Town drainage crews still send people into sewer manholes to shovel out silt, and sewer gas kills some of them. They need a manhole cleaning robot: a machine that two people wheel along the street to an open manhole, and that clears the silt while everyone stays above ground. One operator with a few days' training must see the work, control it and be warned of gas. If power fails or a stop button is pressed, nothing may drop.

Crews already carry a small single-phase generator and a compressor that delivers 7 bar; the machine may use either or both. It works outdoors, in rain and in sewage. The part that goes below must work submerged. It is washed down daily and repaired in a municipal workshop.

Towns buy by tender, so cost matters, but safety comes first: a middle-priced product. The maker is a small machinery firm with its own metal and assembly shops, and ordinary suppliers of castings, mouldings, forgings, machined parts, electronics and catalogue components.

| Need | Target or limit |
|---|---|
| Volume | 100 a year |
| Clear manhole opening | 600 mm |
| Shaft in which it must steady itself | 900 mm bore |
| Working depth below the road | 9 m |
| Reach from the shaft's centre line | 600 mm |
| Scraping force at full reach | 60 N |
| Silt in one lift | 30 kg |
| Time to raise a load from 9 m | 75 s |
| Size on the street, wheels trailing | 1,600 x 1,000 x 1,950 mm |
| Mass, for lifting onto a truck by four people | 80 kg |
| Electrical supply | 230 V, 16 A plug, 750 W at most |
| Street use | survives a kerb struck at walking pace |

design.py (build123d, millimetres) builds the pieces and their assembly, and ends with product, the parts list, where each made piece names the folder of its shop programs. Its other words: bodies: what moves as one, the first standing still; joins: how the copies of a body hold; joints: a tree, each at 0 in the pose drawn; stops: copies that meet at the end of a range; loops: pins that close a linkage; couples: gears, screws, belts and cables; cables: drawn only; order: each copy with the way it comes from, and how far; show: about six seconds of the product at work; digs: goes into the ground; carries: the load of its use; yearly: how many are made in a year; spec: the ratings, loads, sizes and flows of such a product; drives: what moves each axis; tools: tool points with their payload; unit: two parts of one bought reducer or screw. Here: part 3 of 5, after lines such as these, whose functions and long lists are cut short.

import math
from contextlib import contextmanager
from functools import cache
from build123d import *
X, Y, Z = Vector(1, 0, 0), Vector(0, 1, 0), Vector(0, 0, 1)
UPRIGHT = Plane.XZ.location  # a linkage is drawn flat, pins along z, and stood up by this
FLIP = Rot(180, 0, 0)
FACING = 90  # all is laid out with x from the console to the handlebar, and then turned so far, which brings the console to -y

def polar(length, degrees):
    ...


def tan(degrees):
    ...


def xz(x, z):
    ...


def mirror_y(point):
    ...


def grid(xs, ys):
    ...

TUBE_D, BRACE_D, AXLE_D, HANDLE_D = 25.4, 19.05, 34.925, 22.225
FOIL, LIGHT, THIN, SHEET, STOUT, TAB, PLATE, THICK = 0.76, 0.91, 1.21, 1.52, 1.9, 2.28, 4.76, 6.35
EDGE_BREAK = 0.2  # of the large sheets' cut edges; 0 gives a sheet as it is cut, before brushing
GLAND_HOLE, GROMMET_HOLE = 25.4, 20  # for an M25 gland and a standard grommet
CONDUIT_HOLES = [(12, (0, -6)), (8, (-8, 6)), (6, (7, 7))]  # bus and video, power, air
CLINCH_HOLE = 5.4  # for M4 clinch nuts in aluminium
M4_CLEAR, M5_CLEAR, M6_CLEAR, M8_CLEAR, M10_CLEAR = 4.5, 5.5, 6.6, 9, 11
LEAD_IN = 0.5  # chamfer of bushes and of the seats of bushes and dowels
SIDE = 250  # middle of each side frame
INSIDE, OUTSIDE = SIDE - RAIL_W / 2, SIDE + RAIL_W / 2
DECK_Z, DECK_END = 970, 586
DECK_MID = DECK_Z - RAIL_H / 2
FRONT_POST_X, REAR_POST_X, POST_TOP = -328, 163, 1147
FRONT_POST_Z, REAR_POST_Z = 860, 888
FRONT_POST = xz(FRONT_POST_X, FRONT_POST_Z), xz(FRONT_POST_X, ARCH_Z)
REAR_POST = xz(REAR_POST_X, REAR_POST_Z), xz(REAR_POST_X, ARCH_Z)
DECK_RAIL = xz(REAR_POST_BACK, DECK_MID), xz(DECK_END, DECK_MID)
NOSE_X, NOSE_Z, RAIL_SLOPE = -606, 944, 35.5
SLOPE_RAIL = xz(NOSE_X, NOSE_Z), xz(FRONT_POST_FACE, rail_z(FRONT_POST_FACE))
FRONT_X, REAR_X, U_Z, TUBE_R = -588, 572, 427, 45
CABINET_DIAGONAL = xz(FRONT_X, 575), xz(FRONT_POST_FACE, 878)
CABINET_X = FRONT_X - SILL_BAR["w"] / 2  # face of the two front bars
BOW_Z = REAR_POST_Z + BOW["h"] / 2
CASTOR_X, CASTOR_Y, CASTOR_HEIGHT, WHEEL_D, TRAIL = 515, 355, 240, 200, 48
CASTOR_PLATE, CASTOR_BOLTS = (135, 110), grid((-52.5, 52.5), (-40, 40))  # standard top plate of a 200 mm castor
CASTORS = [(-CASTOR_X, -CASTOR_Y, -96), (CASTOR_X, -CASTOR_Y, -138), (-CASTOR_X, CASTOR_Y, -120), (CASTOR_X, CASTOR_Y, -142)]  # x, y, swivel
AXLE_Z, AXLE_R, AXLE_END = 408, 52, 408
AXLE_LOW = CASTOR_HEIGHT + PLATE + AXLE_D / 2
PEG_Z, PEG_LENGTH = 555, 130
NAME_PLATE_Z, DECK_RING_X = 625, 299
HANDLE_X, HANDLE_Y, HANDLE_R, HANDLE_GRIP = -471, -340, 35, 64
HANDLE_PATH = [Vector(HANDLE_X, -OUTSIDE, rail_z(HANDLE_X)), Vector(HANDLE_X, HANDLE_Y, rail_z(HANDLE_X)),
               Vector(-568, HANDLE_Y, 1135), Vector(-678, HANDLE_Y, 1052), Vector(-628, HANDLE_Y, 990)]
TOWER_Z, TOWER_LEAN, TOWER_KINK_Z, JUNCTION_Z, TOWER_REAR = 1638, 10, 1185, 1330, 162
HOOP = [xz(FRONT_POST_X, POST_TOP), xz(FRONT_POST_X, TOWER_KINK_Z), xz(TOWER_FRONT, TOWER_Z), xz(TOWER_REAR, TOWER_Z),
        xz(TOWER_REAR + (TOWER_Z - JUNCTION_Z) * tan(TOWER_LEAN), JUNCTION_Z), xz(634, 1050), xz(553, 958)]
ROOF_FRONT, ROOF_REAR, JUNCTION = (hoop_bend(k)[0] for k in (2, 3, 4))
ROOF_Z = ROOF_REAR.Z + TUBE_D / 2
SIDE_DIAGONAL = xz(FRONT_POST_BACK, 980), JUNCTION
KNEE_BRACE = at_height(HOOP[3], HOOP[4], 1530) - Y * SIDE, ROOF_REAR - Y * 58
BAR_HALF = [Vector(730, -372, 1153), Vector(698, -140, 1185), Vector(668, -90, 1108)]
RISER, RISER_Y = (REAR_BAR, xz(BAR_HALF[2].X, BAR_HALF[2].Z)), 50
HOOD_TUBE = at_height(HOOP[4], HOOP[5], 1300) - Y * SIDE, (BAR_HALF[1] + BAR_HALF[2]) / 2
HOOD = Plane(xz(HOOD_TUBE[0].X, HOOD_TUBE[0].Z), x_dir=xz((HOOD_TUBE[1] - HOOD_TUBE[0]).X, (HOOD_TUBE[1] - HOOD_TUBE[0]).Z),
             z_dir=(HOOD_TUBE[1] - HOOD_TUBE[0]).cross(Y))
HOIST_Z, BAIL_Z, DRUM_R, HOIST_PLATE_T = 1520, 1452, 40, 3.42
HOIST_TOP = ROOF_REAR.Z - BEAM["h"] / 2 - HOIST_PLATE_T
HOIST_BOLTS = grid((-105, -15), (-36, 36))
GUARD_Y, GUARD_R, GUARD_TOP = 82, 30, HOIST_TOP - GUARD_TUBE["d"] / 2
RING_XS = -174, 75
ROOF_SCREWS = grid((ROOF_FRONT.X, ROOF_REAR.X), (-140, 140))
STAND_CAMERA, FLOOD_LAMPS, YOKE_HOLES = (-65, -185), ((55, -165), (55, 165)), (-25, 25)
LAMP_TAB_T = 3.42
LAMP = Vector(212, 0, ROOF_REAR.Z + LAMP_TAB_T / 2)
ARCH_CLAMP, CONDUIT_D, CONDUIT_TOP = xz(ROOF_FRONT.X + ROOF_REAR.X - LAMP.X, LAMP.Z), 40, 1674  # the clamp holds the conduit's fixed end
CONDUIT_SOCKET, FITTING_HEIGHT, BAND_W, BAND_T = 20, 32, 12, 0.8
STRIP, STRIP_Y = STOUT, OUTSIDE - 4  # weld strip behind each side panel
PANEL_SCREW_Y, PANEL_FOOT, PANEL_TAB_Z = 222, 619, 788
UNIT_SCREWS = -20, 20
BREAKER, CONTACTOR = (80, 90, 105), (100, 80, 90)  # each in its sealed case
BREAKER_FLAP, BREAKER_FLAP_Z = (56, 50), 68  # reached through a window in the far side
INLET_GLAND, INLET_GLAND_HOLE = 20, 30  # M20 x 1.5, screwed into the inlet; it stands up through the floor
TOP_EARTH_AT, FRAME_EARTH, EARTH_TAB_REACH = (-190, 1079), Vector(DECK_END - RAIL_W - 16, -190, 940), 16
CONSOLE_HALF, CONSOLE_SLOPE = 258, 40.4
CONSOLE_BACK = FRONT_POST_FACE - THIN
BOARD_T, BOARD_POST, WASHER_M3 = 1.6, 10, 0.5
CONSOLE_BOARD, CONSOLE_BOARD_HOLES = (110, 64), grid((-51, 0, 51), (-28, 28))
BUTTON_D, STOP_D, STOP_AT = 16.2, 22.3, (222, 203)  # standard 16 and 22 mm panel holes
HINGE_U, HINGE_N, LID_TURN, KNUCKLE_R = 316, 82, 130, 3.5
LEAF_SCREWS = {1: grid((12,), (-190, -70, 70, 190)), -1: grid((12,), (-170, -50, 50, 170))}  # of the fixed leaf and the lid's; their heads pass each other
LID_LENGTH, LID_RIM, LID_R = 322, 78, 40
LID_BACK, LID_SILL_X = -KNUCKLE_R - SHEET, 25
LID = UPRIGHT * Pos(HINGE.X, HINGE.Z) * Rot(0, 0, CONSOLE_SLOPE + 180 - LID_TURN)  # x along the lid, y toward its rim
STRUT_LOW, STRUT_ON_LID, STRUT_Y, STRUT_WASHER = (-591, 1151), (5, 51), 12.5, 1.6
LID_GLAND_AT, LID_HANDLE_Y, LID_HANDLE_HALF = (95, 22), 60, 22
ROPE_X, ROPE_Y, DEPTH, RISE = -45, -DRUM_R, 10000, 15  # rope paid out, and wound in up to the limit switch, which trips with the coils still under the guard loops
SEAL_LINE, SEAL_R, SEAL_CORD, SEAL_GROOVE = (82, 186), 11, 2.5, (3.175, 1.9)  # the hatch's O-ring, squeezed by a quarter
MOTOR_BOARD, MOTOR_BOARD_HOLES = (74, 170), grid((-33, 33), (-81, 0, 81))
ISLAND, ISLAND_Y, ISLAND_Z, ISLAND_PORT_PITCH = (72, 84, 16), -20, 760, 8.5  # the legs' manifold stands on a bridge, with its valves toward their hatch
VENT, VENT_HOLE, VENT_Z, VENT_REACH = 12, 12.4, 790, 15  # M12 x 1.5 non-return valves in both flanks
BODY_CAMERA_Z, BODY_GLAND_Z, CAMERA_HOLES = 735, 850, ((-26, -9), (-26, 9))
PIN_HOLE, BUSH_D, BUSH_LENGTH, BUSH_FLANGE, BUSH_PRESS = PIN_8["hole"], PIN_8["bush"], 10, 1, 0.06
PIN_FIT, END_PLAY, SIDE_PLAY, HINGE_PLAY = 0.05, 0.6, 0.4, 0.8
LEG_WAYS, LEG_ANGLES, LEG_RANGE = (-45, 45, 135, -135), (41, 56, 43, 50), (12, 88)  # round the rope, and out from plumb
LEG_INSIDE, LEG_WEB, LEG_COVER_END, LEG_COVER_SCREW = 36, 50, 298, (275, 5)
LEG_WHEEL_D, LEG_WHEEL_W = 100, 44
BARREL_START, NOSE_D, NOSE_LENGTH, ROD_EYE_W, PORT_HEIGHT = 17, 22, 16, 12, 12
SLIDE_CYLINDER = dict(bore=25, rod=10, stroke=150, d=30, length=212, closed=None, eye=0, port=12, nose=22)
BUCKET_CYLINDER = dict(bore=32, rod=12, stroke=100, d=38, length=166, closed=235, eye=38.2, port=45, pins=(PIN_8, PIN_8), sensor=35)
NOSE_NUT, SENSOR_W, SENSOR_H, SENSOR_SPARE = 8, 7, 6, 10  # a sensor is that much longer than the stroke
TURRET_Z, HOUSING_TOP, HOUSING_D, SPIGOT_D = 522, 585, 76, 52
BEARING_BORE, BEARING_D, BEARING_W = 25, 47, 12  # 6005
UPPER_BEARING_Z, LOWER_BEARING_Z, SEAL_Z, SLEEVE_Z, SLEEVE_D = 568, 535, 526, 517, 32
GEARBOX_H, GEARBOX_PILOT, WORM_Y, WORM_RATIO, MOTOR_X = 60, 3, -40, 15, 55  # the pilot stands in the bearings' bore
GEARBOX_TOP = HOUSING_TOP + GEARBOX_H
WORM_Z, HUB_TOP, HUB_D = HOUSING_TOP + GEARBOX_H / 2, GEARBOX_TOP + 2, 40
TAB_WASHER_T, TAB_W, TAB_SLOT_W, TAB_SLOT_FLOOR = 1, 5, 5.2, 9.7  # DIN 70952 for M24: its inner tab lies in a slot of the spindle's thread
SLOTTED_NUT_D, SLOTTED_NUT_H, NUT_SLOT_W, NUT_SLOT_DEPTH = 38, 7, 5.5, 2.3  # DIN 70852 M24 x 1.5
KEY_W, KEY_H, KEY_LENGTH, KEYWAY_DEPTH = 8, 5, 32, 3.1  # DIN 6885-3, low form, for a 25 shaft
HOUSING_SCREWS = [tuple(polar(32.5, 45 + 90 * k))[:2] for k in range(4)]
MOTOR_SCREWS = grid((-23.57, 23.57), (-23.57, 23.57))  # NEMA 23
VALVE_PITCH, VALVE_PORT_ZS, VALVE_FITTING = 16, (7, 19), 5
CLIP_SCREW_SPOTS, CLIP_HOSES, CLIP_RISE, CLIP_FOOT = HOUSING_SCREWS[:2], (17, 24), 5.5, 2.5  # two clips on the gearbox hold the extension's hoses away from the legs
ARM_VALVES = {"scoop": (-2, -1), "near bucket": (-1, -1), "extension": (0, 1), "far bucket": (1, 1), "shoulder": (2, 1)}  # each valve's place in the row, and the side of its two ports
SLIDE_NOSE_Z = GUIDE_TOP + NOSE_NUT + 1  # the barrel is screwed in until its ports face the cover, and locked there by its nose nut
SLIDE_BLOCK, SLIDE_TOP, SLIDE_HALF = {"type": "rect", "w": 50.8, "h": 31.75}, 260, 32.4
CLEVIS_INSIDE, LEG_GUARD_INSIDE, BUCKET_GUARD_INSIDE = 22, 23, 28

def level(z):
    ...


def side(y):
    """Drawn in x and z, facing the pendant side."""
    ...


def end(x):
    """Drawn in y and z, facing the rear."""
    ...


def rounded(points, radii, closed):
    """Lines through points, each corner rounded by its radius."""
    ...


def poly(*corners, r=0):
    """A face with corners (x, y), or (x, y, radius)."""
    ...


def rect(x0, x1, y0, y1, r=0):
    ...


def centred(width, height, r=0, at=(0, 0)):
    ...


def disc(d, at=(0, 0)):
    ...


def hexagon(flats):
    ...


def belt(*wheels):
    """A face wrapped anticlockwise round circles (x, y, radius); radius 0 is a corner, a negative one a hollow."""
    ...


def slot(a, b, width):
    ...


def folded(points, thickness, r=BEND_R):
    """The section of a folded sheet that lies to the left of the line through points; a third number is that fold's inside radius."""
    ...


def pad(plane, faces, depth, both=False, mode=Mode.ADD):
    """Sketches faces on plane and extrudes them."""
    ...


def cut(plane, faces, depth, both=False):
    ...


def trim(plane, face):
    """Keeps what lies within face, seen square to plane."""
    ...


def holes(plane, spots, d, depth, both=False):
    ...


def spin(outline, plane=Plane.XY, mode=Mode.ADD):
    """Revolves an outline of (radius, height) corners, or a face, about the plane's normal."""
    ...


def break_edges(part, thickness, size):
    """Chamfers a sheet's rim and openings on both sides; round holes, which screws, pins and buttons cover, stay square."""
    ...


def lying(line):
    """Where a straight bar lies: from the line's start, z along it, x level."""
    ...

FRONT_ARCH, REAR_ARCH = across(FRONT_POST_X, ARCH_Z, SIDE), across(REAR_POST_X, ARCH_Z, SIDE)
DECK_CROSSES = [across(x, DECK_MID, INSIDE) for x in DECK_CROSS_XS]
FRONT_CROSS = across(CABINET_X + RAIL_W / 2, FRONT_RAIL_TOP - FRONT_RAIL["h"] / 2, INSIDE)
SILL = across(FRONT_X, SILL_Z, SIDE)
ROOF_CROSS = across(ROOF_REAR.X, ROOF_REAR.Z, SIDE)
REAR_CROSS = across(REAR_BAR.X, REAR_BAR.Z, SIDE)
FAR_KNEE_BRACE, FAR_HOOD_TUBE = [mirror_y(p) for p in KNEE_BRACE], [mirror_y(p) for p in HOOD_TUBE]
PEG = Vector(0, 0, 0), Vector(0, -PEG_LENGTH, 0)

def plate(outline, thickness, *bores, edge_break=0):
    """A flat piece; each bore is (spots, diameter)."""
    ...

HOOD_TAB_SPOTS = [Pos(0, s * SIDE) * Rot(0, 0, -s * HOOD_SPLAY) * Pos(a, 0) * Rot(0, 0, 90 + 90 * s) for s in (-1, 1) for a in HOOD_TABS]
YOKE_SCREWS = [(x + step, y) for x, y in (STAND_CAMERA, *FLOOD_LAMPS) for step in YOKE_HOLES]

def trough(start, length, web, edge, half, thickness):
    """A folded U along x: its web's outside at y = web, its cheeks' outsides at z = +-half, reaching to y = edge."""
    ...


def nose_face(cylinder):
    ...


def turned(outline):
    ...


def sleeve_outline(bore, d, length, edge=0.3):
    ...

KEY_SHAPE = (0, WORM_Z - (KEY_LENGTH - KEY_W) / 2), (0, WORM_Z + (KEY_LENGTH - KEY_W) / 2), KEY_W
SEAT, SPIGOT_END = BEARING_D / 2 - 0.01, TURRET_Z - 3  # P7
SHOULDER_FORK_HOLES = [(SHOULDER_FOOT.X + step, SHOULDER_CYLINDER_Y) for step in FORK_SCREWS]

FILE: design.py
def make_bucket_guard(edge_break=EDGE_BREAK):
    """Hangs on the anchor pin and is clamped under the cylinder's nose nut."""
    nose, web, half = nose_face(BUCKET_CYLINDER), -22 - THIN, BUCKET_GUARD_INSIDE + THIN
    with BuildPart() as part:
        trough(-12, nose + 8, web, 26, half, THIN)
        cut(Plane.XY, poly((-13, 12), (30, 12, 10), (48, 27), (-13, 27)), half, both=True)
        cut(Plane.XY, poly((95, 27), (110, 8, 4), (145, 8, 4), (160, 27)), half, both=True)
        pad(level(0), folded([(-24, 10), (-24, web, 10), (nose + THIN, web), (nose + THIN, 19)], THIN), half - 5, both=True)
        cut(end(nose), slot((0, 0), (30, 0), NOSE_D + 0.3), THIN)
        holes(Plane.XY, [(0, 0)], PIN_HOLE, half, both=True)
        cut(side(web), slot((35, 0), (150, 0), 4), -THIN)
        cut(Plane.XY, [slot((x, -10), (x + 20, 16), 3) for x in (48, 62)], half, both=True)
        break_edges(part, THIN, edge_break)
    return part.part


# ================================================================ bought parts
def socket_screw(d, length, head, key):
    """head: its outline from the bearing face to the top."""
    top = head[-1][1]
    with BuildPart() as part:
        spin([(0, -length), (d / 2 - 0.5, -length), (d / 2, 0.5 - length), (d / 2, 0), *head, (0, top)])
        cut(level(top), hexagon(key), -0.55 * top)
    return part.part


@cache
def make_cap_screw(d, length):
    r = {4: 3.5, 5: 4.25, 6: 5}[d]
    return socket_screw(d, length, [(r, 0), (r, d - 0.5), (r - 0.4, d)], d - 1)


@cache
def make_button_screw(d, length):
    r, high, key = {3: (2.85, 1.65, 2), 4: (3.8, 2.2, 2.5), 5: (4.75, 2.75, 3), 6: (5.25, 3.3, 4)}[d]
    return socket_screw(d, length, [(r, 0), (r, 0.15 * high), (0.9 * r, 0.4 * high), (0.6 * key, high)], key)


def pan_screw(shank, r, high):
    with BuildPart() as part:
        spin([*shank, (r, 0), (r, 0.55 * high), (0.62 * r, high), (0, high)])
        cut(level(high), [centred(r, 0.8), centred(0.8, r)], -high / 2)
    return part.part


@cache
def make_tapping_screw():
    return pan_screw([(0, -9.5), (0.4, -9.5), (2.1, -6.1), (2.1, 0)], 4, 3.5)


@cache
def make_board_screw():
    return pan_screw([(0, -6), (1.15, -6), (1.5, -5.6), (1.5, 0)], 2.8, 2.4)


@cache
def make_hex_bolt():
    with BuildPart() as part:
        pad(Plane.XY, hexagon(13), 5.3)
        spin([(0, -16), (3.4, -16), (4, -15.4), (4, 0), (0, 0)])
    return part.part


@cache
def make_nut(d, flats, high, collar=0):
    with BuildPart() as part:
        pad(Plane.XY, hexagon(flats), high)
        if collar:
            spin([(0, high), (0.47 * flats, high), (0.4 * flats, high + collar), (0, high + collar)])
        holes(Plane.XY, [(0, 0)], d, high + collar)
    return part.part


def make_dome_nut():
    with BuildPart() as part:
        pad(Plane.XY, hexagon(16), 8)
        spin([(0, 8), (7.6, 8), (7.6, 20, 7.5), (0, 20)])
        holes(Plane.XY, [(0, 0)], 10, 12)
    return part.part


def make_spindle_nut():
    r = SLOTTED_NUT_D / 2
    with BuildPart() as part:
        spin(sleeve_outline(24, SLOTTED_NUT_D, SLOTTED_NUT_H, 1))
        cut(Plane.XY, [Rot(0, 0, 90 * k) * rect(r - NUT_SLOT_DEPTH, r + 1, -NUT_SLOT_W / 2, NUT_SLOT_W / 2) for k in range(4)], SLOTTED_NUT_H)
    return part.part


def make_tab_washer():
    """Its inner tab keeps it from turning on the spindle; the outer tab that meets a slot of the nut is bent into it."""
    root = SLOTTED_NUT_D / 2 - NUT_SLOT_DEPTH + 0.1
    with BuildPart() as part:
        pad(Plane.XY, disc(SLEEVE_D), TAB_WASHER_T)
        holes(Plane.XY, [(0, 0)], 24.2, TAB_WASHER_T)
        pad(Plane.XY, [Rot(0, 0, 360 * k / 7) * rect(14, 21, -TAB_W / 2, TAB_W / 2) for k in range(1, 7)], TAB_WASHER_T)
        pad(Plane.XY, rect(TAB_SLOT_FLOOR + 0.2, root + TAB_WASHER_T, -TAB_W / 2, TAB_W / 2), TAB_WASHER_T)
        pad(Plane.XY, rect(root, root + TAB_WASHER_T, -TAB_W / 2, TAB_W / 2), 5)
    return part.part


def make_dowel(d, length):
    return turned(sleeve_outline(0, d, length, d / 10))


@cache
def make_clinch_nut():
    return turned([(2, -0.9), (CLINCH_HOLE / 2, -0.9), (CLINCH_HOLE / 2, 0), (3.95, 0), (3.95, 2), (2, 2)])


def make_clip(size):
    with BuildPart() as part:
        pad(Plane.XY, disc(size["clip"]), size["t"])
        cut(Plane.XY, [disc(size["groove"]), centred(size["clip"], 0.86 * size["groove"], at=(size["clip"] / 2, 0))], size["t"])
    return part.part


@cache
def make_ring(bore, d, length):
    return turned([(bore / 2, 0), (d / 2, 0), (d / 2, length), (bore / 2, length)])


def make_plain_bush(size):
    return turned(sleeve_outline(size["d"], size["bush"] + BUSH_PRESS, BUSH_LENGTH, LEAD_IN))


def make_flanged_bush(bore, d, length=BUSH_LENGTH):
    r, flange = (d + BUSH_PRESS) / 2, d / 2 + 2.5
    return turned([(bore / 2, -length), (r - LEAD_IN, -length), (r, LEAD_IN - length), (r, 0), (flange, 0), (flange, BUSH_FLANGE), (bore / 2 + LEAD_IN, BUSH_FLANGE), (bore / 2, BUSH_FLANGE - LEAD_IN)])


def make_hatch_seal():
    """An O-ring, as it lies in its groove."""
    with BuildPart() as part:
        with BuildSketch(side(0)):
            with Locations((SEAL_LINE[0] / 2, 0)):
                Circle(SEAL_CORD / 2)
        sweep(path=centred(*SEAL_LINE, SEAL_R).outer_wire())
    return part.part


def make_o_ring(bore, cord):
    return turned(disc(cord, ((bore + cord) / 2, 0)))


def make_lip_seal():
    lip, case = SLEEVE_D / 2 - 0.4, SEAT + 0.12  # as sold: both press on their seats
    return turned([(lip, 0), (case, 0), (case, 7), (SEAT - 2, 7), (SEAT - 2, 2), (lip + 2, 2), (lip + 2, 6), (lip, 6)])


def make_key():
    with BuildPart() as part:
        pad(end(BEARING_BORE / 2 - KEYWAY_DEPTH), slot(*KEY_SHAPE), KEY_H)
    return part.part


@cache
def make_plug(d, wall):
    ribs = d / 2 - wall + 0.4
    return turned([(0, -11), (ribs - 1.2, -11), (ribs, -9), (ribs, 0), (d / 2, 0), (d / 2, 3, 2.5), (0, 3)])


@cache
def make_handle_grip():
    return turned(sleeve_outline(0.97 * HANDLE_D, 30, HANDLE_GRIP, 1.5))


@cache
def make_grommet():
    r = GROMMET_HOLE / 2 + 0.3
    return turned([(r - 2.3, -7), (r - 1, -7), (r, -6), (r, 0), (r + 2, 0), (r + 2, 2), (r - 2.3, 2)])


@cache
def make_bar_grip():
    return turned([(0, 0), (0.485 * TUBE_D, 0), (0.485 * TUBE_D, -120), (16.5, -120), (16, -110), (16, 4, 3), (0, 4)])


@cache
def make_lashing_ring():
    with BuildPart() as part:
        spin([(0, 0), (7, 0), (7, 4), (5, 9), (0, 9)])
        spin(disc(7, (20, 0)), Plane((0, 0, 28), x_dir=X, z_dir=Y))
    return part.part


def make_gland(thread, d, bores, length=9):
    """A cable or conduit gland with its sealing insert; its thread points down."""
    with BuildPart() as part:
        pad(Plane.XY, hexagon(d), 6)
        spin([(0, -length), (thread / 2, -length), (thread / 2, 0), (d / 2 - 1, 0), (d / 2 - 1, 18), (d / 2 - 3, 22), (0, 22)])
        cut(Plane.XY, [disc(*bore) for bore in bores], 22, both=True)
    return part.part


def make_conduit_fitting():
    """Its socket grips and seals the conduit; under it an insert grips and seals each line, so that a torn conduit floods only itself."""
    with BuildPart() as part:
        pad(Plane.XY, hexagon(52), 6)
        spin([(0, -9), (20, -9), (20, 0), (25, 0), (25, FITTING_HEIGHT - 2), (23, FITTING_HEIGHT), (0, FITTING_HEIGHT)])
        cut(Plane.XY, [disc(*bore) for bore in CONDUIT_HOLES], FITTING_HEIGHT, both=True)
        holes(level(FITTING_HEIGHT), [(0, 0)], CONDUIT_D, -CONDUIT_SOCKET)
    return part.part


def make_vent():
    """Bulkhead non-return valve: air leaves by the ring of holes in its cap, and its inner end takes a 6 mm hose."""
    with BuildPart() as part:
        pad(Plane.XY, hexagon(17), 5)
        spin([(0, -VENT_REACH), (5, -VENT_REACH), (5, -10), (VENT / 2, -10), (VENT / 2, 0), (7.5, 0), (7.5, 15, 1.5), (0, 15)])
        holes(level(15), [polar(3.8, 60 * k) for k in range(6)], 2.5, -2)
    return part.part


def make_hose_clip():
    """Holds two 6 mm hoses; its foot takes an M5 screw."""
    with BuildPart() as part:
        pad(Plane.XY, rect(-6, 6, -6, CLIP_HOSES[0], 2), CLIP_FOOT)
        pad(end(0), rect(CLIP_HOSES[0] - 5, CLIP_HOSES[1] + 5, 0, 2 * CLIP_RISE, 2), 6, both=True)
        holes(end(0), grid(CLIP_HOSES, (CLIP_RISE,)), 6, 6, both=True)
        holes(Plane.XY, [(0, 0)], M5_CLEAR, CLIP_FOOT)
    return part.part


def make_conduit_clamp():
    """Rubber-lined pipe clamp on its M8 boss."""
    ring = Plane((0, 0, CONDUIT_TOP - ARCH_CLAMP.Z), x_dir=X, z_dir=Y)
    with BuildPart() as part:
        pad(Plane.XY, hexagon(13), ring.origin.Z - CONDUIT_D / 2)
        pad(ring, [disc(CONDUIT_D + 7), centred(CONDUIT_D + 30, 5)], 10, both=True)
        holes(ring, [(0, 0)], CONDUIT_D, 10, both=True)
        holes(Plane.XY, [(0, 0)], 8, 17)
    return part.part


# ---------------------------------------------------------------- castors
CASTOR_TOP_T, CROWN_Z, CASTOR_STUD = 4, 230, 26


@cache
def make_castor_top():
    """With its four M10 bolts."""
    under = CASTOR_HEIGHT - CASTOR_TOP_T
    with BuildPart() as part:
        pad(level(under), centred(CASTOR_PLATE[0] + 4, CASTOR_PLATE[1] + 4, 12), CASTOR_TOP_T)
        spin([(0, CROWN_Z - 15), (16, CROWN_Z - 15), (16, CROWN_Z - 12.1), (10, CROWN_Z - 12.1), (10, CROWN_Z + 0.1), (38, CROWN_Z + 0.1), (42, under), (0, under)])
        pad(level(CASTOR_HEIGHT), [disc(10, spot) for spot in CASTOR_BOLTS], CASTOR_STUD)
        pad(level(under), [Pos(*spot) * hexagon(16) for spot in CASTOR_BOLTS], -5.4)
    return part.part


@cache
def make_castor_fork():
    axle = Plane((TRAIL, 0, WHEEL_D / 2), x_dir=X, z_dir=-Y)
    with BuildPart() as part:
        pad(side(0), poly((-40, 228, 4), (-36, 185, 30), (TRAIL - 14, 82, 12), (TRAIL + 20, 86, 12), (TRAIL + 14, 178, 14), (140, 168, 3), (142, 196, 4), (70, 228, 40)), 33, both=True)
        spin([(0, CROWN_Z - 12), (40, CROWN_Z - 12), (42, CROWN_Z - 2), (40, CROWN_Z), (0, CROWN_Z)])
        cut(side(0), poly((-50, 60), (150, 60), (150, 188), (70, 222), (44, 222), (44, CROWN_Z - 12), (-50, CROWN_Z - 12)), 29.5, both=True)
        pad(side(0), poly((126, 184), (126, 179), (146, 176), (158, 156), (163, 158), (150, 181)), 29.5, both=True)  # brake pedal
        cut(Plane((108, 0, 211), x_dir=(1, 0, -0.44), z_dir=(0.44, 0, 1)), centred(26, 24, 2), 8, both=True)
        holes(level(CROWN_Z), [(0, 0)], 20.1, -12)
        pad(axle, disc(12), 33, both=True)
        for s in (-1, 1):
            pad(axle.offset(s * 33), hexagon(17), s * 6)
    return part.part


@cache
def make_castor_wheel():
    r = WHEEL_D / 2
    half = [(6.04, 29.3), (18, 29.3), (20, 20), (58, 14), (64, 23), (69, 23), (70, 21), (74, 24), (r - 2, 24, 12)]
    with BuildPart() as part:
        spin([*half[:-1], (r, 22, 12), (r, -22, 12), *[(x, -y) for x, y in half[-2::-1]]])
    return part.part


# ---------------------------------------------------------------- hoist, lamps and cameras
DRUM_X, DRUM_HALF = -60, 62

def make_hoist():
    """Mini rope hoist: gearbox, drum cage, finned motor with brake, fan cover, terminal box and limit bail."""
    axis, top = end(0), HOIST_TOP - HOIST_Z
    with BuildPart() as part:
        pad(end(-128), poly((-64, -66, 30), (64, -66, 30), (64, top, 5), (-64, top, 5)), 136)
        cut(end(DRUM_X), rect(-60, 60, -70, 66), DRUM_HALF + 0.2, both=True)
        spin([(0, -184), (40, -184), (58, -172), (62, -140), (66, -140), (66, -128), (0, -128)], axis)
        spin([(0, 8), (60, 8), (60, 22), (48, 26), (48, 112), (58, 112), (58, 158, 12), (0, 158)], axis)
        pad(end(28), [Rot(0, 0, 15 * k) * rect(46, 57, -1.5, 1.5) for k in range(24)], 82)
        holes(end(158), [(y, z) for y, z in grid(range(-36, 37, 9), range(-36, 37, 9)) if math.hypot(y, z) < 40], 6, -2)
        pad(end(24), rect(-36, 36, 50, 84, 4), 92)
        pad(side(-64), [disc(9, spot) for spot in grid((-110, -66), (48, 24, -34))], 3)  # screws of the drum cage
        pad(level(-66), rect(DRUM_X - 64, DRUM_X + 64, -56, -24, 4), -4)
        cut(level(-66), slot((DRUM_X - 56, ROPE_Y), (DRUM_X + 56, ROPE_Y), 4), -4)
        holes(end(DRUM_X), [(0, 0)], 20.06, DRUM_HALF + 6, both=True)
        holes(level(top), HOIST_BOLTS, 8, -16)
    return part.part


def make_drum():
    """Without the rope that is wound on it."""
    half = [(0, DRUM_HALF + 5), (10, DRUM_HALF + 5), (10, DRUM_HALF), (56, DRUM_HALF), (56, DRUM_HALF - 3), (DRUM_R - 1.5, DRUM_HALF - 3)]
    return turned(half + [(r, -z) for r, z in half[::-1]])


def yoke(half, drop):
    """The strap by which a lamp or camera hangs under the roof."""
    pad(side(0), folded([(-half, -drop), (-half, 0), (half, 0), (half, -drop)][::-1], 2.5), 14, both=True)
    pad(Plane.XY, [disc(10, (x, 0)) for x in YOKE_HOLES], -9)
    holes(Plane.XY, grid(YOKE_HOLES, (0,)), 4, -9)


def make_stand_camera():
    with BuildPart() as part:
        yoke(52, 70)
        pad(level(-105), centred(100, 62, 6), 72)
        spin([(0, -111), (13, -111), (14, -113), (22, -113), (22, -105), (0, -105)])
        pad(side(-31), disc(8, (0, -62)), 2)
    return part.part


@cache
def make_flood_lamp():
    lens = Plane(Pos(0, 0, -108) * Rot(0, 17, 0))
    with BuildPart() as part:
        yoke(62, 108)
        pad(lens, centred(125, 90, 5), 20)
        pad(lens.offset(20), [centred(100, 3, at=(0, y)) for y in range(-36, 37, 12)], 12)
        cut(lens, centred(110, 76, 3), 1.5)
    return part.part


LAMP_RISE = 64


def make_work_lamp():
    face = Plane((0, 0, LAMP_RISE), x_dir=Y, z_dir=X)
    with BuildPart() as part:
        spin([(0, -22), (34, -22), (54, -4), (56, -4), (56, 18), (49, 18), (49, 15), (0, 15)], face)
        pad(Plane.XY, centred(24, 36, 3), 20)
        holes(Plane.XY, [(0, 0)], 8, 17)
    return part.part


def make_lamp_lens():
    with BuildPart() as part:
        pad(Plane.XY, disc(98), 2)
        holes(level(2), [(0, 0)] + [polar(33, 45 * k) for k in range(8)], 21, -0.8)
    return part.part


@cache
def make_camera(tilt):
    """IP68 camera with a ring of lamps, on a foot."""
    barrel = Plane(Pos(0, 0, 32) * Rot(0, 90 - tilt, 0))
    with BuildPart() as part:
        pad(Plane.XY, rect(-32, 6, -15, 15, 4), 3)
        pad(Plane.XY, disc(12), 26)
        spin([(0, -12), (12, -12), (16, -8), (16, 42), (13, 42), (13, 39), (6, 39), (5, 41), (0, 41)], barrel)
        holes(Plane.XY, CAMERA_HOLES, M4_CLEAR, 3)
    return part.part


# ---------------------------------------------------------------- console
def snap_body(d, depth):
    """What lies behind the panel, with two sprung barbs."""
    spin([(0, -depth), (d / 2 - 0.1, -depth), (d / 2 - 0.1, 0), (0, 0)])
    for s in (-1, 1):
        pad(side(0), poly((s * (d / 2 - 1), -TAB), (s * (d / 2 + 0.4), -TAB), (s * (d / 2 - 0.1), -TAB - 4), (s * (d / 2 - 1), -TAB - 4)), 2, both=True)
        cut(level(-1), centred(1.6, d, at=(s * (d / 2 - 2), 0)), -depth + 4)


BUTTON_DEPTH, STOP_DEPTH = 24, 36


@cache
def make_button(round_cap=False):
    with BuildPart() as part:
        snap_body(BUTTON_D, BUTTON_DEPTH)
        pad(Plane.XY, disc(20) if round_cap else centred(18, 24, 1.5), 6)
        pad(level(6), disc(16) if round_cap else centred(15, 21, 1.5), 4)
    return part.part


def make_stop_button():
    with BuildPart() as part:
        snap_body(STOP_D, STOP_DEPTH)
        spin([(0, 0), (15, 0), (15, 8), (11, 8), (11, 15), (20, 16), (20, 23, 4), (0, 26)])
    return part.part


@cache
def make_screen(size, glass):
    """Open-frame screen: its glass stands in a window, its rim is bonded behind the panel."""
    with BuildPart() as part:
        pad(Plane.XY, centred(size[0] - 0.6, size[1] - 0.6, 2), glass)
        pad(Plane.XY, centred(size[0] + 24, size[1] + 24, 3), -10)
        pad(level(-10), centred(size[0] - 40, size[1] - 60, 3), -14)
    return part.part


def hinge_leaf(knuckles, towards):
    """Friction piano hinge, drawn shut: the leaves lie face to face along x."""
    with BuildPart() as part:
        pad(Plane.XY, rect(KNUCKLE_R + 0.3, 20, towards * 2, towards * KNUCKLE_R), 225, both=True)
        for z in knuckles:
            pad(level(z), [disc(2 * KNUCKLE_R), rect(0, 6, towards * 2, towards * KNUCKLE_R)], 24.8, both=True)
        holes(side(0), LEAF_SCREWS[towards], M4_CLEAR, KNUCKLE_R, both=True)
        if towards > 0:
            pad(Plane.XY, disc(3), 225, both=True)
        else:
            holes(Plane.XY, [(0, 0)], 3.1, 225, both=True)
    return part.part


def make_fixed_leaf():
    return hinge_leaf(range(-200, 201, 100), 1)


def make_lid_leaf():
    return hinge_leaf(range(-150, 151, 100), -1)


def make_edge_trim():
    def frame(grow):
        return rect(-10, LID_LENGTH + grow, -CONSOLE_HALF - grow, CONSOLE_HALF + grow)
    with BuildPart() as part:
        pad(side(HINGE_N - TAB), frame(2), 10)
        cut(side(HINGE_N - TAB), frame(-SHEET - 2), 10)
        cut(side(LID_RIM), frame(0), 10)
        pad(side(LID_RIM), Face(frame(-SHEET).outer_wire()) - frame(-SHEET - 2), 10 + LID_RIM - HINGE_N + TAB)
    return part.part


def make_lid_handle():
    with BuildPart() as part:
        path = [Vector(0, 0, -LID_HANDLE_HALF), Vector(36, 0, -LID_HANDLE_HALF), Vector(36, 0, LID_HANDLE_HALF), Vector(0, 0, LID_HANDLE_HALF)]
        with BuildSketch(end(0)):
            with Locations((0, -LID_HANDLE_HALF)):
                Circle(4)
        sweep(path=rounded(path, [20] * 4, False))
        holes(end(0), grid((0,), (-LID_HANDLE_HALF, LID_HANDLE_HALF)), 4, 9)
    return part.part


STRUT_TOP = (UPRIGHT.inverse() * LID * Pos(*STRUT_ON_LID)).position
STRUT_LENGTH, STRUT_STROKE, STRUT_TUBE = (STRUT_TOP - Vector(*STRUT_LOW)).length, 80, 130


def strut_eye():
    pad(Plane.XY, disc(16), STRUT_Y - 0.1, both=True)
    holes(Plane.XY, [(0, 0)], 8.06, STRUT_Y, both=True)


@cache
def make_strut_tube():
    with BuildPart() as part:
        spin([(0, 6), (5, 6), (5, 16), (7.5, 18), (7.5, STRUT_TUBE), (3.03, STRUT_TUBE), (3.03, STRUT_TUBE - 15), (6, STRUT_TUBE - 15),
              (6, STRUT_TUBE - 23 - STRUT_STROKE), (0, STRUT_TUBE - 23 - STRUT_STROKE)], end(0))
        strut_eye()
    return part.part


@cache
def make_strut_rod():
    piston = STRUT_TUBE - 15 - STRUT_LENGTH
    with BuildPart() as part:
        spin([(0, piston - 8), (5.97, piston - 8), (5.97, piston), (3, piston), (3, -18), (5, -18), (5, -6), (0, -6)], end(0))
        strut_eye()
    return part.part


@cache
def make_strut_stud():
    with BuildPart() as part:
        spin([(0, -11), (3, -11), (3, 0), (4, 0), (4, 2 * STRUT_Y), (6.5, 2 * STRUT_Y), (6.5, 2 * STRUT_Y + 5.5, 0.5), (0, 2 * STRUT_Y + 5.5)])
        cut(level(2 * STRUT_Y + 5.5), hexagon(4), -3)
    return part.part


PENDANT_STOP = 205


def make_pendant():
    """Lies on y = 0, its foot at x = 0."""
    with BuildPart() as part:
        pad(end(0), rect(0, 34, -21, 21, 12), 140)
        pad(side(0), poly((128, -21), (150, -30, 10), (232, -30, 12), (232, 30, 12), (150, 30, 10), (128, 21)), -48)
        trim(Plane.XY, rect(0, 240, 0, 60, 4))
        cut(side(48), rect(146, 226, -23, 23, 8), 8)
        pad(side(40), rect(152, 182, -10, 10, 3), -9)  # up and down rocker
        spin([(0, 232), (11, 232), (7, 262), (0, 262)], Plane((0, 20, 0), x_dir=Y, z_dir=X))
    return part.part


def make_pendant_stop():
    return turned([(0, 0), (9, 0), (9, 10), (17, 11), (17, 19, 4), (0, 21)])


@cache
def make_unit(length, width, height, top=None):
    """A bought electrical or air unit on two M4 holes; top is a raised face, lever or knob: length, width, height."""
    with BuildPart() as part:
        pad(Plane.XY, centred(length, width, 2), height)
        if top:
            pad(level(height), centred(*top[:2], 2), top[2])
        else:
            cut(level(height), [centred(length - 30, 4, 1, (0, y)) for y in range(20 - width // 2, width // 2 - 15, 10)], -1.5)
        holes(Plane.XY, grid(UNIT_SCREWS, (0,)), 4, 9)
    return part.part


def make_regulator():
    """Filter regulator with gauge and a plug for the compressor's hose; its rear outlet passes into the cabinet."""
    down = Plane((0, 0, 26), x_dir=X, z_dir=-Y)
    with BuildPart() as part:
        pad(Plane.XY, centred(54, 40, 3), 48)
        spin([(0, -58), (14, -58), (16, -20), (19, -20), (19, 85, 12), (4, 88), (4, 98), (0, 98)], down)
        pad(level(48), disc(42), 18)
        pad(Plane.XY, disc(12), -16)
        pad(end(27), disc(12, (0, 26)), 28)
        holes(Plane.XY, grid(UNIT_SCREWS, (0,)), 4, 9)
    return part.part


def make_breaker():
    """In a sealed case, with a clear flap over its lever and test button."""
    with BuildPart() as part:
        pad(Plane.XY, centred(*BREAKER[:2], 4), BREAKER[2])
        pad(side(BREAKER[1] / 2), centred(*BREAKER_FLAP, 4, (0, BREAKER_FLAP_Z)), -8)
        holes(Plane.XY, grid(UNIT_SCREWS, (0,)), 4, 9)
    return part.part


def make_inlet():
    """IEC 60309 inlet, 16 A, on its angled wall box."""
    with BuildPart() as part:
        pad(Plane.XY, centred(76, 70, 5), 92)
        spin([(0, 30), (30, 30), (30, 105), (24, 105), (24, 70), (0, 70)], Plane((0, 0, 58), x_dir=X, z_dir=Y))
        holes(Plane.XY, grid(UNIT_SCREWS, (0,)), 4, 9)
        holes(Plane.XY, [(0, 0)], INLET_GLAND, 20)
    return part.part


def make_console_board():
    return plate(centred(*CONSOLE_BOARD), BOARD_T, (CONSOLE_BOARD_HOLES, 3.2))


def make_motor_board():
    return plate(centred(*MOTOR_BOARD), BOARD_T, (MOTOR_BOARD_HOLES, 3.2))


# ---------------------------------------------------------------- diving unit
PISTON, CAP = 12, 25


def ports(cylinder):
    return BARREL_START + cylinder["port"], nose_face(cylinder) - 12


def port_turn(cylinder):
    return Rot(cylinder.get("ports_turned", 0), 0, 0)


def make_barrel(cylinder):
    """Along x from the rear eye, with a push-in elbow at each port."""
    r, bore, nose = cylinder["d"] / 2, cylinder["bore"] / 2, nose_face(cylinder)
    start, rod = BARREL_START + CAP, cylinder["rod"] / 2 + 0.03
    stop, tip = start + PISTON + cylinder["stroke"], nose + cylinder.get("nose", NOSE_LENGTH)
    with BuildPart() as part:
        spin([(0, BARREL_START), (r, BARREL_START), (r, start), (r - 1, start), (r - 1, stop), (r, stop), (r, nose), (NOSE_D / 2, nose), (NOSE_D / 2, tip),
              (rod, tip), (rod, stop), (bore, stop), (bore, start), (0, start)], end(0))
        pad(Plane(port_turn(cylinder) * side(r - 1.2).location), [disc(10, (x, 0)) for x in ports(cylinder)], -PORT_HEIGHT - 1.2)
        if cylinder["eye"]:
            pin = cylinder["pins"][0]["d"]
            boss = pin / 2 + 5
            pad(Plane.XY, belt((0, 0, boss), (BARREL_START, -boss, 0), (BARREL_START, boss, 0)), cylinder["eye"] / 2, both=True)
            holes(Plane.XY, [(0, 0)], pin, cylinder["eye"], both=True)
    return part.part


def sensor_ends(cylinder):
    start = BARREL_START + CAP + (PISTON - SENSOR_SPARE) / 2
    return start, start + cylinder["stroke"] + SENSOR_SPARE


def sensor_turn(cylinder):
    return port_turn(cylinder) * Rot(cylinder["sensor"], 0, 0)


def make_sensor(cylinder):
    """Reads the piston's magnet over the whole stroke; two band clips hold it on the barrel; their screws aren't drawn."""
    (start, stop), r = sensor_ends(cylinder), cylinder["d"] / 2 - 1
    with BuildPart() as part:
        pad(end(start), rect(r - 1, r + SENSOR_H, -SENSOR_W / 2, SENSOR_W / 2, 0.8), stop - start)
        for x in (start + 3, stop - 9):
            pad(end(x), disc(2 * r + 1.4), 6)
        holes(end(start), [(0, 0)], 2 * r, stop - start)
    return part.part


ROD_THREAD, ROD_SCREWED_IN, ROD_NUT = 22, 14, 5  # M10 x 1.25, ISO 6432
SLIDE_ROD_END = nose_face(SLIDE_CYLINDER) + SLIDE_NOSE_Z - SLIDE_TOP + ROD_SCREWED_IN


def make_rod(cylinder):
    """Piston and rod, drawn back from the rod's eye or from its threaded end."""
    piston, r = BARREL_START + CAP - (cylinder["closed"] or SLIDE_ROD_END), cylinder["bore"] / 2 - 0.03
    rod = cylinder["rod"] / 2
    tip = [(rod, -30), (rod + 0.9, -30), (rod + 0.9, -17), (5, -11), (5, -5), (0, -5)] if cylinder["closed"] else [(rod, 0), (0, 0)]
    with BuildPart() as part:
        spin([(0, piston), (r, piston), (r, piston + PISTON), (rod, piston + PISTON), *tip], end(0))
        if cylinder["closed"]:
            bush = cylinder["pins"][1]["bush"]
            rim = [(0, ROD_EYE_W / 2), (bush / 2 + 2, ROD_EYE_W / 2), (bush / 2 + 3.6, 2)]  # a nose nut passes over it
            spin(rim + [(x, -z) for x, z in rim[::-1]])
            holes(Plane.XY, [(0, 0)], bush, ROD_EYE_W, both=True)
    return part.part


LEG_RIM_R = 32


@cache
def make_leg_hub():
    half = [(4, LEG_INSIDE - SIDE_PLAY), (7, LEG_INSIDE - SIDE_PLAY), (7, 24), (14, 24), (16, 16), (26, 16), (28, 21), (LEG_RIM_R, 21)]
    return turned(half + [(r, -z) for r, z in half[::-1]])


@cache
def make_leg_tyre():
    r, half = LEG_WHEEL_D / 2, LEG_WHEEL_W / 2
    with BuildPart() as part:
        spin([(LEG_RIM_R, -half), (r, -half, 8), (r, half, 8), (LEG_RIM_R, half)])
        for s in (-1, 1):
            cut(level(s * 2), [Rot(0, 0, 20 * k + 5 * s) * rect(r - 4, r + 1, -2, 2) for k in range(18)], s * half)
    return part.part


MOTOR_FACE = Plane((MOTOR_X, WORM_Y, WORM_Z), x_dir=Y, z_dir=X)


def make_gearbox():
    with BuildPart() as part:
        pad(level(HOUSING_TOP), disc(86), GEARBOX_H)
        pad(MOTOR_FACE, disc(48), -100)
        pad(MOTOR_FACE, centred(57, 57, 4), -14)
        spin(sleeve_outline(0, 2 * SEAT - 0.04, 2 * GEARBOX_PILOT), level(HOUSING_TOP - GEARBOX_PILOT))
        holes(level(HOUSING_TOP), [(0, 0)], HUB_D + 0.06, GEARBOX_H, both=True)
        holes(level(WORM_Z), [(0, 0)], 62, 9, both=True)
        holes(MOTOR_FACE.offset(-6), [(0, 0)], 18.06, -86)
        holes(MOTOR_FACE, [(0, 0)], 12.06, -6)
        holes(MOTOR_FACE, [(0, 0)], 38.15, -3)  # NEMA 23 pilot
        holes(MOTOR_FACE, MOTOR_SCREWS, 5, -14)
        holes(level(HOUSING_TOP), HOUSING_SCREWS, 5, 14)
        holes(level(GEARBOX_TOP), CLIP_SCREW_SPOTS, 5, -14)
    return part.part


def make_worm_wheel():
    low = UPPER_BEARING_Z + BEARING_W
    with BuildPart() as part:
        spin([(BEARING_BORE / 2, low), (16, low), (16, low + 2), (HUB_D / 2, low + 2), (HUB_D / 2, WORM_Z - 8.9), (30.5, WORM_Z - 8.9), (30.5, WORM_Z + 8.9), (HUB_D / 2, WORM_Z + 8.9),
              (HUB_D / 2, HUB_TOP), (BEARING_BORE / 2 + LEAD_IN, HUB_TOP), (BEARING_BORE / 2, HUB_TOP - LEAD_IN)])
        cut(level(low), rect(0, BEARING_BORE / 2 - KEYWAY_DEPTH + KEY_H + 0.3, -KEY_W / 2, KEY_W / 2), HUB_TOP - low)
    return part.part


def make_worm():
    with BuildPart() as part:
        spin([(0, -4), (6, -4), (6, -6.1), (9, -6.1), (9, -91.9), (0, -91.9)])
        cut(level(-4), poly((-4, -4), (3.5, -4), (3.5, 4), (-4, 4)) & disc(8), -19)
    return part.part


def make_stepper():
    with BuildPart() as part:
        pad(Plane.XY, centred(57, 57, 4), 5)
        spin([(0, -1.6), (19.05, -1.6), (19.05, 5), (28, 5), (28, 70), (27, 70), (27, 86, 3), (0, 86)])
        holes(Plane.XY, MOTOR_SCREWS, 5.2, 5)
        holes(level(-2), [(0, 0)], 8.06, 72)
        holes(level(12), [(0, 0)], 34, 46)
    return part.part


def make_stepper_rotor():
    with BuildPart() as part:
        spin([(0, -21), (4, -21), (4, 12.1), (16.7, 12.1), (16.7, 57.9), (4, 57.9), (4, 68), (0, 68)])
        cut(level(-3), rect(3.5, 5, -4, 4), -18)
    return part.part


def make_arm_valve_island():
    """Five 5/3 valves with closed centres on a manifold, each with its two push-in ports."""
    with BuildPart() as part:
        pad(Plane.XY, centred(len(ARM_VALVES) * VALVE_PITCH + 6, 72, 2), 26)
        for k, s in ARM_VALVES.values():
            pad(level(26), centred(VALVE_PITCH - 1, 68, 1.5, (k * VALVE_PITCH, 0)), 22)
            pad(side(36 * s), [disc(10, (k * VALVE_PITCH, z)) for z in VALVE_PORT_ZS], -s * VALVE_FITTING)
        holes(Plane.XY, grid(UNIT_SCREWS, (0,)), 4, 10)
    return part.part


@cache
def make_valve_island():
    """Four 5/3 valves with closed centres on a manifold, which has the legs' ports on top, and supply and common exhaust at the back."""
    with BuildPart() as part:
        pad(Plane.XY, centred(*ISLAND[:2], 2), ISLAND[2])
        pad(level(ISLAND[2]), [centred(15, 80, 1.5, (k * ISLAND_PORT_PITCH, 0)) for k in (-3, -1, 1, 3)], 24)
        holes(Plane.XY, grid(UNIT_SCREWS, (0,)), 4, 10)
    return part.part


def make_gas_pod():
    with BuildPart() as part:
        spin([(0, -9), (8, -9), (8, 0), (17, 0), (17, 44, 4), (0, 44)])
        holes(level(44), [polar(8, 60 * k) for k in range(6)], 4, -2)
    return part.part


EYE_RISE, EYE_R, EYE_SHANK = 22.5, 17.5, 17  # DIN 580 M10


def make_lifting_eye():
    with BuildPart() as part:
        spin([(0, -EYE_SHANK), (5, -EYE_SHANK), (5, 0), (12.5, 0), (12.5, 3), (7, 8), (0, 8)])
        spin(disc(9.9, (EYE_R, 0)), Plane((0, 0, EYE_RISE), x_dir=X, z_dir=Y))
    return part.part


HOOK_TOP = 95


def make_hook():
    """Its bowl lies under the eye's crown, which is at the origin. The sprung safety latch isn't drawn."""
    with BuildPart() as part:
        with BuildSketch(Plane((0, -11, 3))):
            Circle(3.5)
        sweep(path=rounded([Vector(0, -11, 3), Vector(0, -11, -8.5), Vector(0, 11, -8.5), Vector(0, 11, 30), Vector(0, 0, 42), Vector(0, 0, 56)], [0, 8, 8, 8, 8, 0], False))
        spin([(0, 50), (12, 50), (20, 60), (20, HOOK_TOP - 6), (8, HOOK_TOP), (0, HOOK_TOP)])
    return part.part


def make_rope_stop():
    """Clamped on the rope; it lifts the hoist's limit bail before the diving unit meets the stand."""
    return turned([(1.5, -36), (10, -36), (18, -26), (18, -2), (16, 0), (1.5, 0)])


# ================================================================ where each copy goes, in the order of assembly
PLACES, BODIES, JOINS, JOINTS, LOOPS, DRIVES, STEPS = {}, {"stand": []}, [], [], [], [], [[]]
HOME, HANDS = Location(), {-1: "near", 1: "far"}


def listed(vector):
    return [round(c, 4) + 0 for c in vector]


def xyz(vector):
    """A point or direction of the layout, in the product."""
    return listed(Vector(vector).rotate(Axis.Z, FACING))


def towards(place, way=Z):
    """A direction of a placed piece, in the layout."""
    return (place * Pos(way)).position - place.position


def facing(point, way, across=None):
    return (Plane(point, x_dir=across, z_dir=way) if across else Plane(point, z_dir=way)).location


def copy_of(name, place, body="stand", **joins):
    """Places one more copy of a piece on a body; each join names the copies that it is made to."""
    PLACES.setdefault(name, []).append(Rot(0, 0, FACING) * place)
    copy = f"{name}-{len(PLACES[name])}"
    BODIES.setdefault(body, []).append(copy)
    JOINS.extend([copy, other, how] for how, others in joins.items() for other in others)
    return copy


def step(copies, way=None, travel=60, then=None, **words):
    """The copies come from way; then is where they come from before that, in a tight place."""
    if then:
        words["path"] = [xyz(way.normalized() * travel), xyz(then.normalized() * 400)]
    elif way:
        words.update({"from": xyz(way.normalized()), "travel": travel})
    STEPS[-1].append({"put": list(copies), **words})


def fit(name, place, way=None, body="stand", travel=60, then=None, **joins):
    copy = copy_of(name, place, body, **joins)
    step([copy], way, travel, then)
    return copy


def fasten(name, places, body="stand", travel=25, then=None, **joins):
    """Screws, nuts, bushes and the like go in along their own axes; those that share a direction, in one step."""
    copies, ways = [], {}
    for place in places:
        copies.append(copy_of(name, place, body, **joins))
        ways.setdefault(tuple(listed(towards(place))), []).append(copies[-1])
    for way, together in ways.items():
        step(together, Vector(way), travel, then)
    return copies


def on(plane, spots, z=0):
    base = plane.location if isinstance(plane, Plane) else plane
    return [base * Pos(*tuple(spot)[:2], z) for spot in spots]


def under(plane, spots, z=0):
    return [place * FLIP for place in on(plane, spots, z)]


def both_sides(place, half):
    return [place * Pos(0, 0, half), place * Pos(0, 0, -half) * FLIP]


@contextmanager
def aside(name, way=None, travel=60, **words):
    """What is fitted inside is built on the bench and goes in as one."""
    STEPS.append([])
    yield
    steps = STEPS.pop()
    STEPS[-1].append({"group": name, "steps": steps})
    step(["@" + name], way, travel, **words)


def joint(name, kind, carrier, place, way=Z, **words):
    """Each joint moves the body of its own name."""
    JOINTS.append({"name": name, "type": kind, "on": carrier, "moves": name, "at": xyz(place.position), "axis": xyz(towards(place, way)), **words})


def drive(name, by, rated, peak, speed, **words):
    DRIVES.append({"joint": name, "by": list(by), "rated": rated, "peak": peak, "speed": speed, **words})


def legs_at(angle):
    return {f"leg {k}": angle - drawn for k, drawn in enumerate(LEG_ANGLES, 1)}


def telescope(name, carrier, driven, foot, length, travel):
    """A cylinder or strut that lies along x from its foot: it swings on carrier, and its rod is pinned to driven."""
    joint(f"{name} barrel", "hinge", carrier, foot)
    joint(f"{name} rod", "slide", f"{name} barrel", foot, X, range=[round(limit - length, 2) for limit in travel])
    LOOPS.append({"between": [f"{name} rod", driven], "at": xyz((foot * Pos(length, 0)).position), "axis": xyz(towards(foot))})


def gland(size, place, body="stand", wall=None, then=None, name="Gland"):
    """Screwed into a thick wall, or held in sheet by a lock nut."""
    fasten(f"{name} M{size}", [place], body, 60, then)
    if wall:
        fasten(f"Lock nut M{size}", [place * Pos(0, 0, -wall) * FLIP], body, 32 if then else 12, then)


# ---------------------------------------------------------------- the frame is welded
def side_frame(s):
    at, turn, frame = Pos(0, s * SIDE), Rot(0, 0, 90 + 90 * s), {}
    front = frame["front post"] = fit("Front post", at * lying(FRONT_POST) * turn)
    cap = fit("Rail cap", at * Pos(FRONT_POST_X, 0, FRONT_POST_Z - TAB) * Rot(0, 0, -90), -Z, weld=[front])
    rail = frame["sloping rail"] = fit("Sloping rail", at * lying(SLOPE_RAIL), -X, weld=[front])
    fit("Nose cap", end(NOSE_X - TAB).location * Pos(s * SIDE, NOSE_Z), -X, weld=[rail])
    diagonal = fit("Cabinet diagonal", at * lying(CABINET_DIAGONAL), -X, weld=[front])
    frame["front leg"] = fit("Front U leg", at, -Z, travel=420, weld=[rail, cap, diagonal])
    fit("Panel tab", end(CABINET_X).location * Pos(s * PANEL_SCREW_Y, PANEL_TAB_Z) * Rot(0, 0, 90 - 90 * s), -Y * s, travel=20, weld=[frame["front leg"]])
    fit("Panel strip", side(s * (STRIP_Y + STRIP / 2) + STRIP / 2).location, Y * s, weld=[rail, front])
    bow = fit("Side bow", at * Pos(0, 0, BOW_Z) * Rot(90 + 90 * s, 0, 0), X, weld=[front])
    rear = frame["rear post"] = fit("Rear post", at * lying(REAR_POST) * turn, X, weld=[bow])
    fit("Rail cap", at * Pos(REAR_POST_X, 0, REAR_POST_Z - TAB) * Rot(0, 0, -90), -Z, weld=[rear])
    deck = frame["deck rail"] = fit("Deck rail", at * lying(DECK_RAIL), X, weld=[rear])
    fit("Rail cap", end(DECK_END).location * Pos(s * SIDE, DECK_MID) * Rot(0, 0, 180), X, weld=[deck])
    frame["rear leg"] = fit("Rear U leg", at, -Z, weld=[deck])
    frame["diagonal"] = fit("Side diagonal", at * lying(SIDE_DIAGONAL), Y * s, weld=[front])
    fit("Stay", at, Z, weld=[front, frame["diagonal"]])
    return frame


def weld(copies, others):
    JOINS.extend([copy, other, "weld"] for copy in copies for other in others)


def tower(sides, arch):
    about = Pos(ROOF_FRONT.X + ROOF_REAR.X, 0) * Rot(0, 0, 180)  # the tower's front is its rear turned round
    rear = fit("Roof tube", lying(ROOF_CROSS))
    beam = fit("Hoist beam", lying((ROOF_FRONT, ROOF_REAR)), -X, weld=[rear])
    front = fit("Roof tube", about * lying(ROOF_CROSS), -X, weld=[beam])
    hoist_plate = fit("Hoist plate", Pos(0, 0, HOIST_TOP), -Z, weld=[beam])
    for s in HANDS:
        fit("Guard loop", Pos(0, s * GUARD_Y), -Z, weld=[hoist_plate])
    fit("Lamp tab", Pos(LAMP - Z * LAMP_TAB_T), X, weld=[rear])
    fit("Lamp tab", about * Pos(LAMP - Z * LAMP_TAB_T), -X, weld=[front])  # for the conduit's clamp
    braces = {-1: [], 1: []}
    for turn, flip, tube in ((HOME, 1, rear), (about, -1, front)):
        for s, name, line in ((-1, "Right knee brace", KNEE_BRACE), (1, "Left knee brace", FAR_KNEE_BRACE)):
            braces[s * flip].append(fit(name, turn * lying(line), -towards(turn * lying(line)), weld=[tube]))
    hoops = {-1: fit("Hoop", Pos(0, -SIDE), -Y, weld=[front, rear, *braces[-1]])}
    cross = fit("Rear tube", lying(REAR_CROSS), Y, weld=[hoops[-1]])
    hoops[1] = fit("Hoop", Pos(0, SIDE), Y, weld=[front, rear, cross, *braces[1]])
    struts = [fit("Riser", Pos(0, s * RISER_Y) * lying(RISER), RISER[1] - RISER[0], weld=[cross]) for s in HANDS]
    for s, line, spots in ((-1, HOOD_TUBE, HOOD_TAB_SPOTS[:2]), (1, FAR_HOOD_TUBE, HOOD_TAB_SPOTS[2:])):
        struts.append(fit(f"{HANDS[s].title()} hood tube", lying(line), line[1] - line[0], weld=[hoops[s]]))
        for spot in spots:
            fit("Hood tab", HOOD.location * spot * Pos(0, 0, -TAB / 2), towards(HOOD.location * spot, Y), travel=20, weld=struts[-1:])
        weld([hoops[s]], [arch, sides[s]["deck rail"], sides[s]["diagonal"]])
    for x in RING_XS:
        fit("Lashing ring", Pos(x, -SIDE, TOWER_Z + TUBE_D / 2), Z, weld=[hoops[-1]])
    return fit("Handlebar", HOME, xz(1, tan(20)), weld=struts)


def frame():
    sides = {-1: side_frame(-1)}
    crosses = [(fit("Deck cross rail", lying(line), Y), "deck rail") for line in DECK_CROSSES]
    crosses += [(fit("Front cross rail", lying(FRONT_CROSS), Y), "sloping rail"), (fit("Sill bar", lying(SILL), Y), "front leg"),
                (fit("Name plate", end(REAR_X - FOIL / 2).location * Pos(0, NAME_PLATE_Z), Y), "rear leg")]
    with aside("far side frame", Y):
        sides[1] = side_frame(1)
    arch = fit("Front arch rail", lying(FRONT_ARCH), Z)
    crosses += [(arch, "front post"), (fit("Rear arch rail", lying(REAR_ARCH), Z), "rear post")]
    for cross, member in crosses:
        weld([cross], [sides[s][member] for s in HANDS])
    with aside("tower", HOOP[5] - HOOP[6], 120):
        handlebar = tower(sides, arch)
    ends = []
    for x, leg_x, leg in ((-CASTOR_X, FRONT_X, "front leg"), (CASTOR_X, REAR_X, "rear leg")):
        axle = fit("Axle", Pos(x, 0), -Z, weld=[sides[s][leg] for s in HANDS])
        for s in HANDS:
            fit("Castor plate", Pos(x, s * CASTOR_Y, CASTOR_HEIGHT), -Z, weld=[axle])
            peg = fit("Peg", Pos(leg_x, s * SIDE, PEG_Z) * Rot(0, 0, 90 + 90 * s) * lying(PEG), Y * s, weld=[sides[s][leg]])
            ends += [("Axle plug", facing((x, s * AXLE_END, AXLE_LOW), Y * s), axle), ("Peg plug", facing((leg_x, s * (SIDE + PEG_LENGTH), PEG_Z), Y * s), peg)]
    fit("Earth tab", Pos(FRAME_EARTH), -X, travel=20, weld=[crosses[1][0]])
    handles = {s: fit(f"{hand.title()} handle", HOME, Y * s, weld=[sides[s]["sloping rail"]]) for s, hand in HANDS.items()}
    for s in HANDS:
        for x, member in ((FRONT_POST_X, "front post"), (DECK_RING_X, "deck rail")):
            fit("Lashing ring", facing((x, s * OUTSIDE, DECK_MID), Y * s, X), Y * s, weld=[sides[s][member]])
    for s, handle in handles.items():  # grips and plugs go on after coating
        path, bar = ([point if s < 0 else mirror_y(point) for point in points] for points in (HANDLE_PATH, BAR_HALF))
        run = (path[3] - path[2]).normalized()
        step([copy_of("Handle grip", facing((path[2] + path[3] - run * HANDLE_GRIP) / 2, run), press=[handle])], along=handle)
        ends += [("Handle plug", facing(path[-1], path[-1] - path[-2]), handle), ("Bar grip", facing(bar[0], bar[0] - bar[1]), handlebar)]
    for name, place, tube in ends:
        fasten(name, [place], travel=130, press=[tube])


def castors():
    for k, (x, y, swivel) in enumerate(CASTORS, 1):
        top, fork = Pos(x, y), Pos(x, y) * Rot(0, 0, swivel)
        axle = fork * Pos(TRAIL, 0, WHEEL_D / 2) * UPRIGHT
        step([copy_of("Castor top", top), copy_of("Castor fork", fork, f"castor {k}"), copy_of("Castor wheel", axle, f"road wheel {k}")], -Z)
        fasten("Nut M10", on(top, CASTOR_BOLTS, CASTOR_HEIGHT + PLATE))
        joint(f"castor {k}", "hinge", "stand", top * Pos(0, 0, CROWN_Z), holds_by="hand")
        joint(f"road wheel {k}", "hinge", f"castor {k}", axle)


# ---------------------------------------------------------------- hoist, roof and cabinets
DRUM = Pos(DRUM_X, 0, HOIST_Z) * end(0).location
LID_FACE = LID * facing((0, LID_BACK, 0), Y, X)


def inside_cabinet(y, z):
    return facing((CONSOLE_BACK, y, z), -X, -Y)


def unit(name, place, wall, body="stand", screw="Button screw M4x8", travel=40):
    copy = fit(name, place, towards(place), body, travel)
    fasten(screw, under(place, grid(UNIT_SCREWS, (0,)), -wall), body, 12)
    return copy


def earth_stud(place, wall):
    """The nut stands on place; the lead's ring terminal and toothed washer aren't drawn."""
    fasten("Button screw M4x12", [place * Pos(0, 0, -wall) * FLIP], travel=14)
    fasten("Lock nut M4", [place], travel=14)

def hoist_and_roof():
    winch = copy_of("Hoist", Pos(0, 0, HOIST_Z)), copy_of("Drum", DRUM, "drum")
    step(winch, -Z, 220)
    fasten("Bolt M8x16", on(level(HOIST_TOP + HOIST_PLATE_T), HOIST_BOLTS))
    joint("drum", "hinge", "stand", DRUM, range=[round(math.degrees(rope / DRUM_R)) for rope in (-RISE, DEPTH)], after=legs_at(LEG_RANGE[0]))
    JOINTS.append({"name": "hoist", "type": "cord", "on": "stand", "moves": "diver", "at": xyz((ROPE_X, ROPE_Y, BAIL_Z)), "axis": xyz(-Z), "range": [-RISE, DEPTH]})
    drive("drum", winch, 49, 61, 240, brake=True)  # 125 kg at 10 m a minute
    with aside("roof", Z, 160):
        fit("Roof", Pos(0, 0, ROOF_Z))
        for name, spot in (("Stand camera", STAND_CAMERA), *[("Flood lamp", spot) for spot in FLOOD_LAMPS]):
            fit(name, Pos(*spot, ROOF_Z), -Z)
        fasten("Button screw M4x8", on(level(ROOF_Z + THIN), YOKE_SCREWS))
    fasten("Tapping screw", on(level(ROOF_Z + THIN), ROOF_SCREWS))
    step([copy_of("Work lamp", Pos(LAMP)), copy_of("Lamp lens", Pos(LAMP) * facing((15, 0, LAMP_RISE), X, Y))], Z)
    fit("Conduit clamp", Pos(ARCH_CLAMP), Z)
    fasten("Bolt M8x16", [Pos(spot - Z * LAMP_TAB_T) * FLIP for spot in (LAMP, ARCH_CLAMP)])
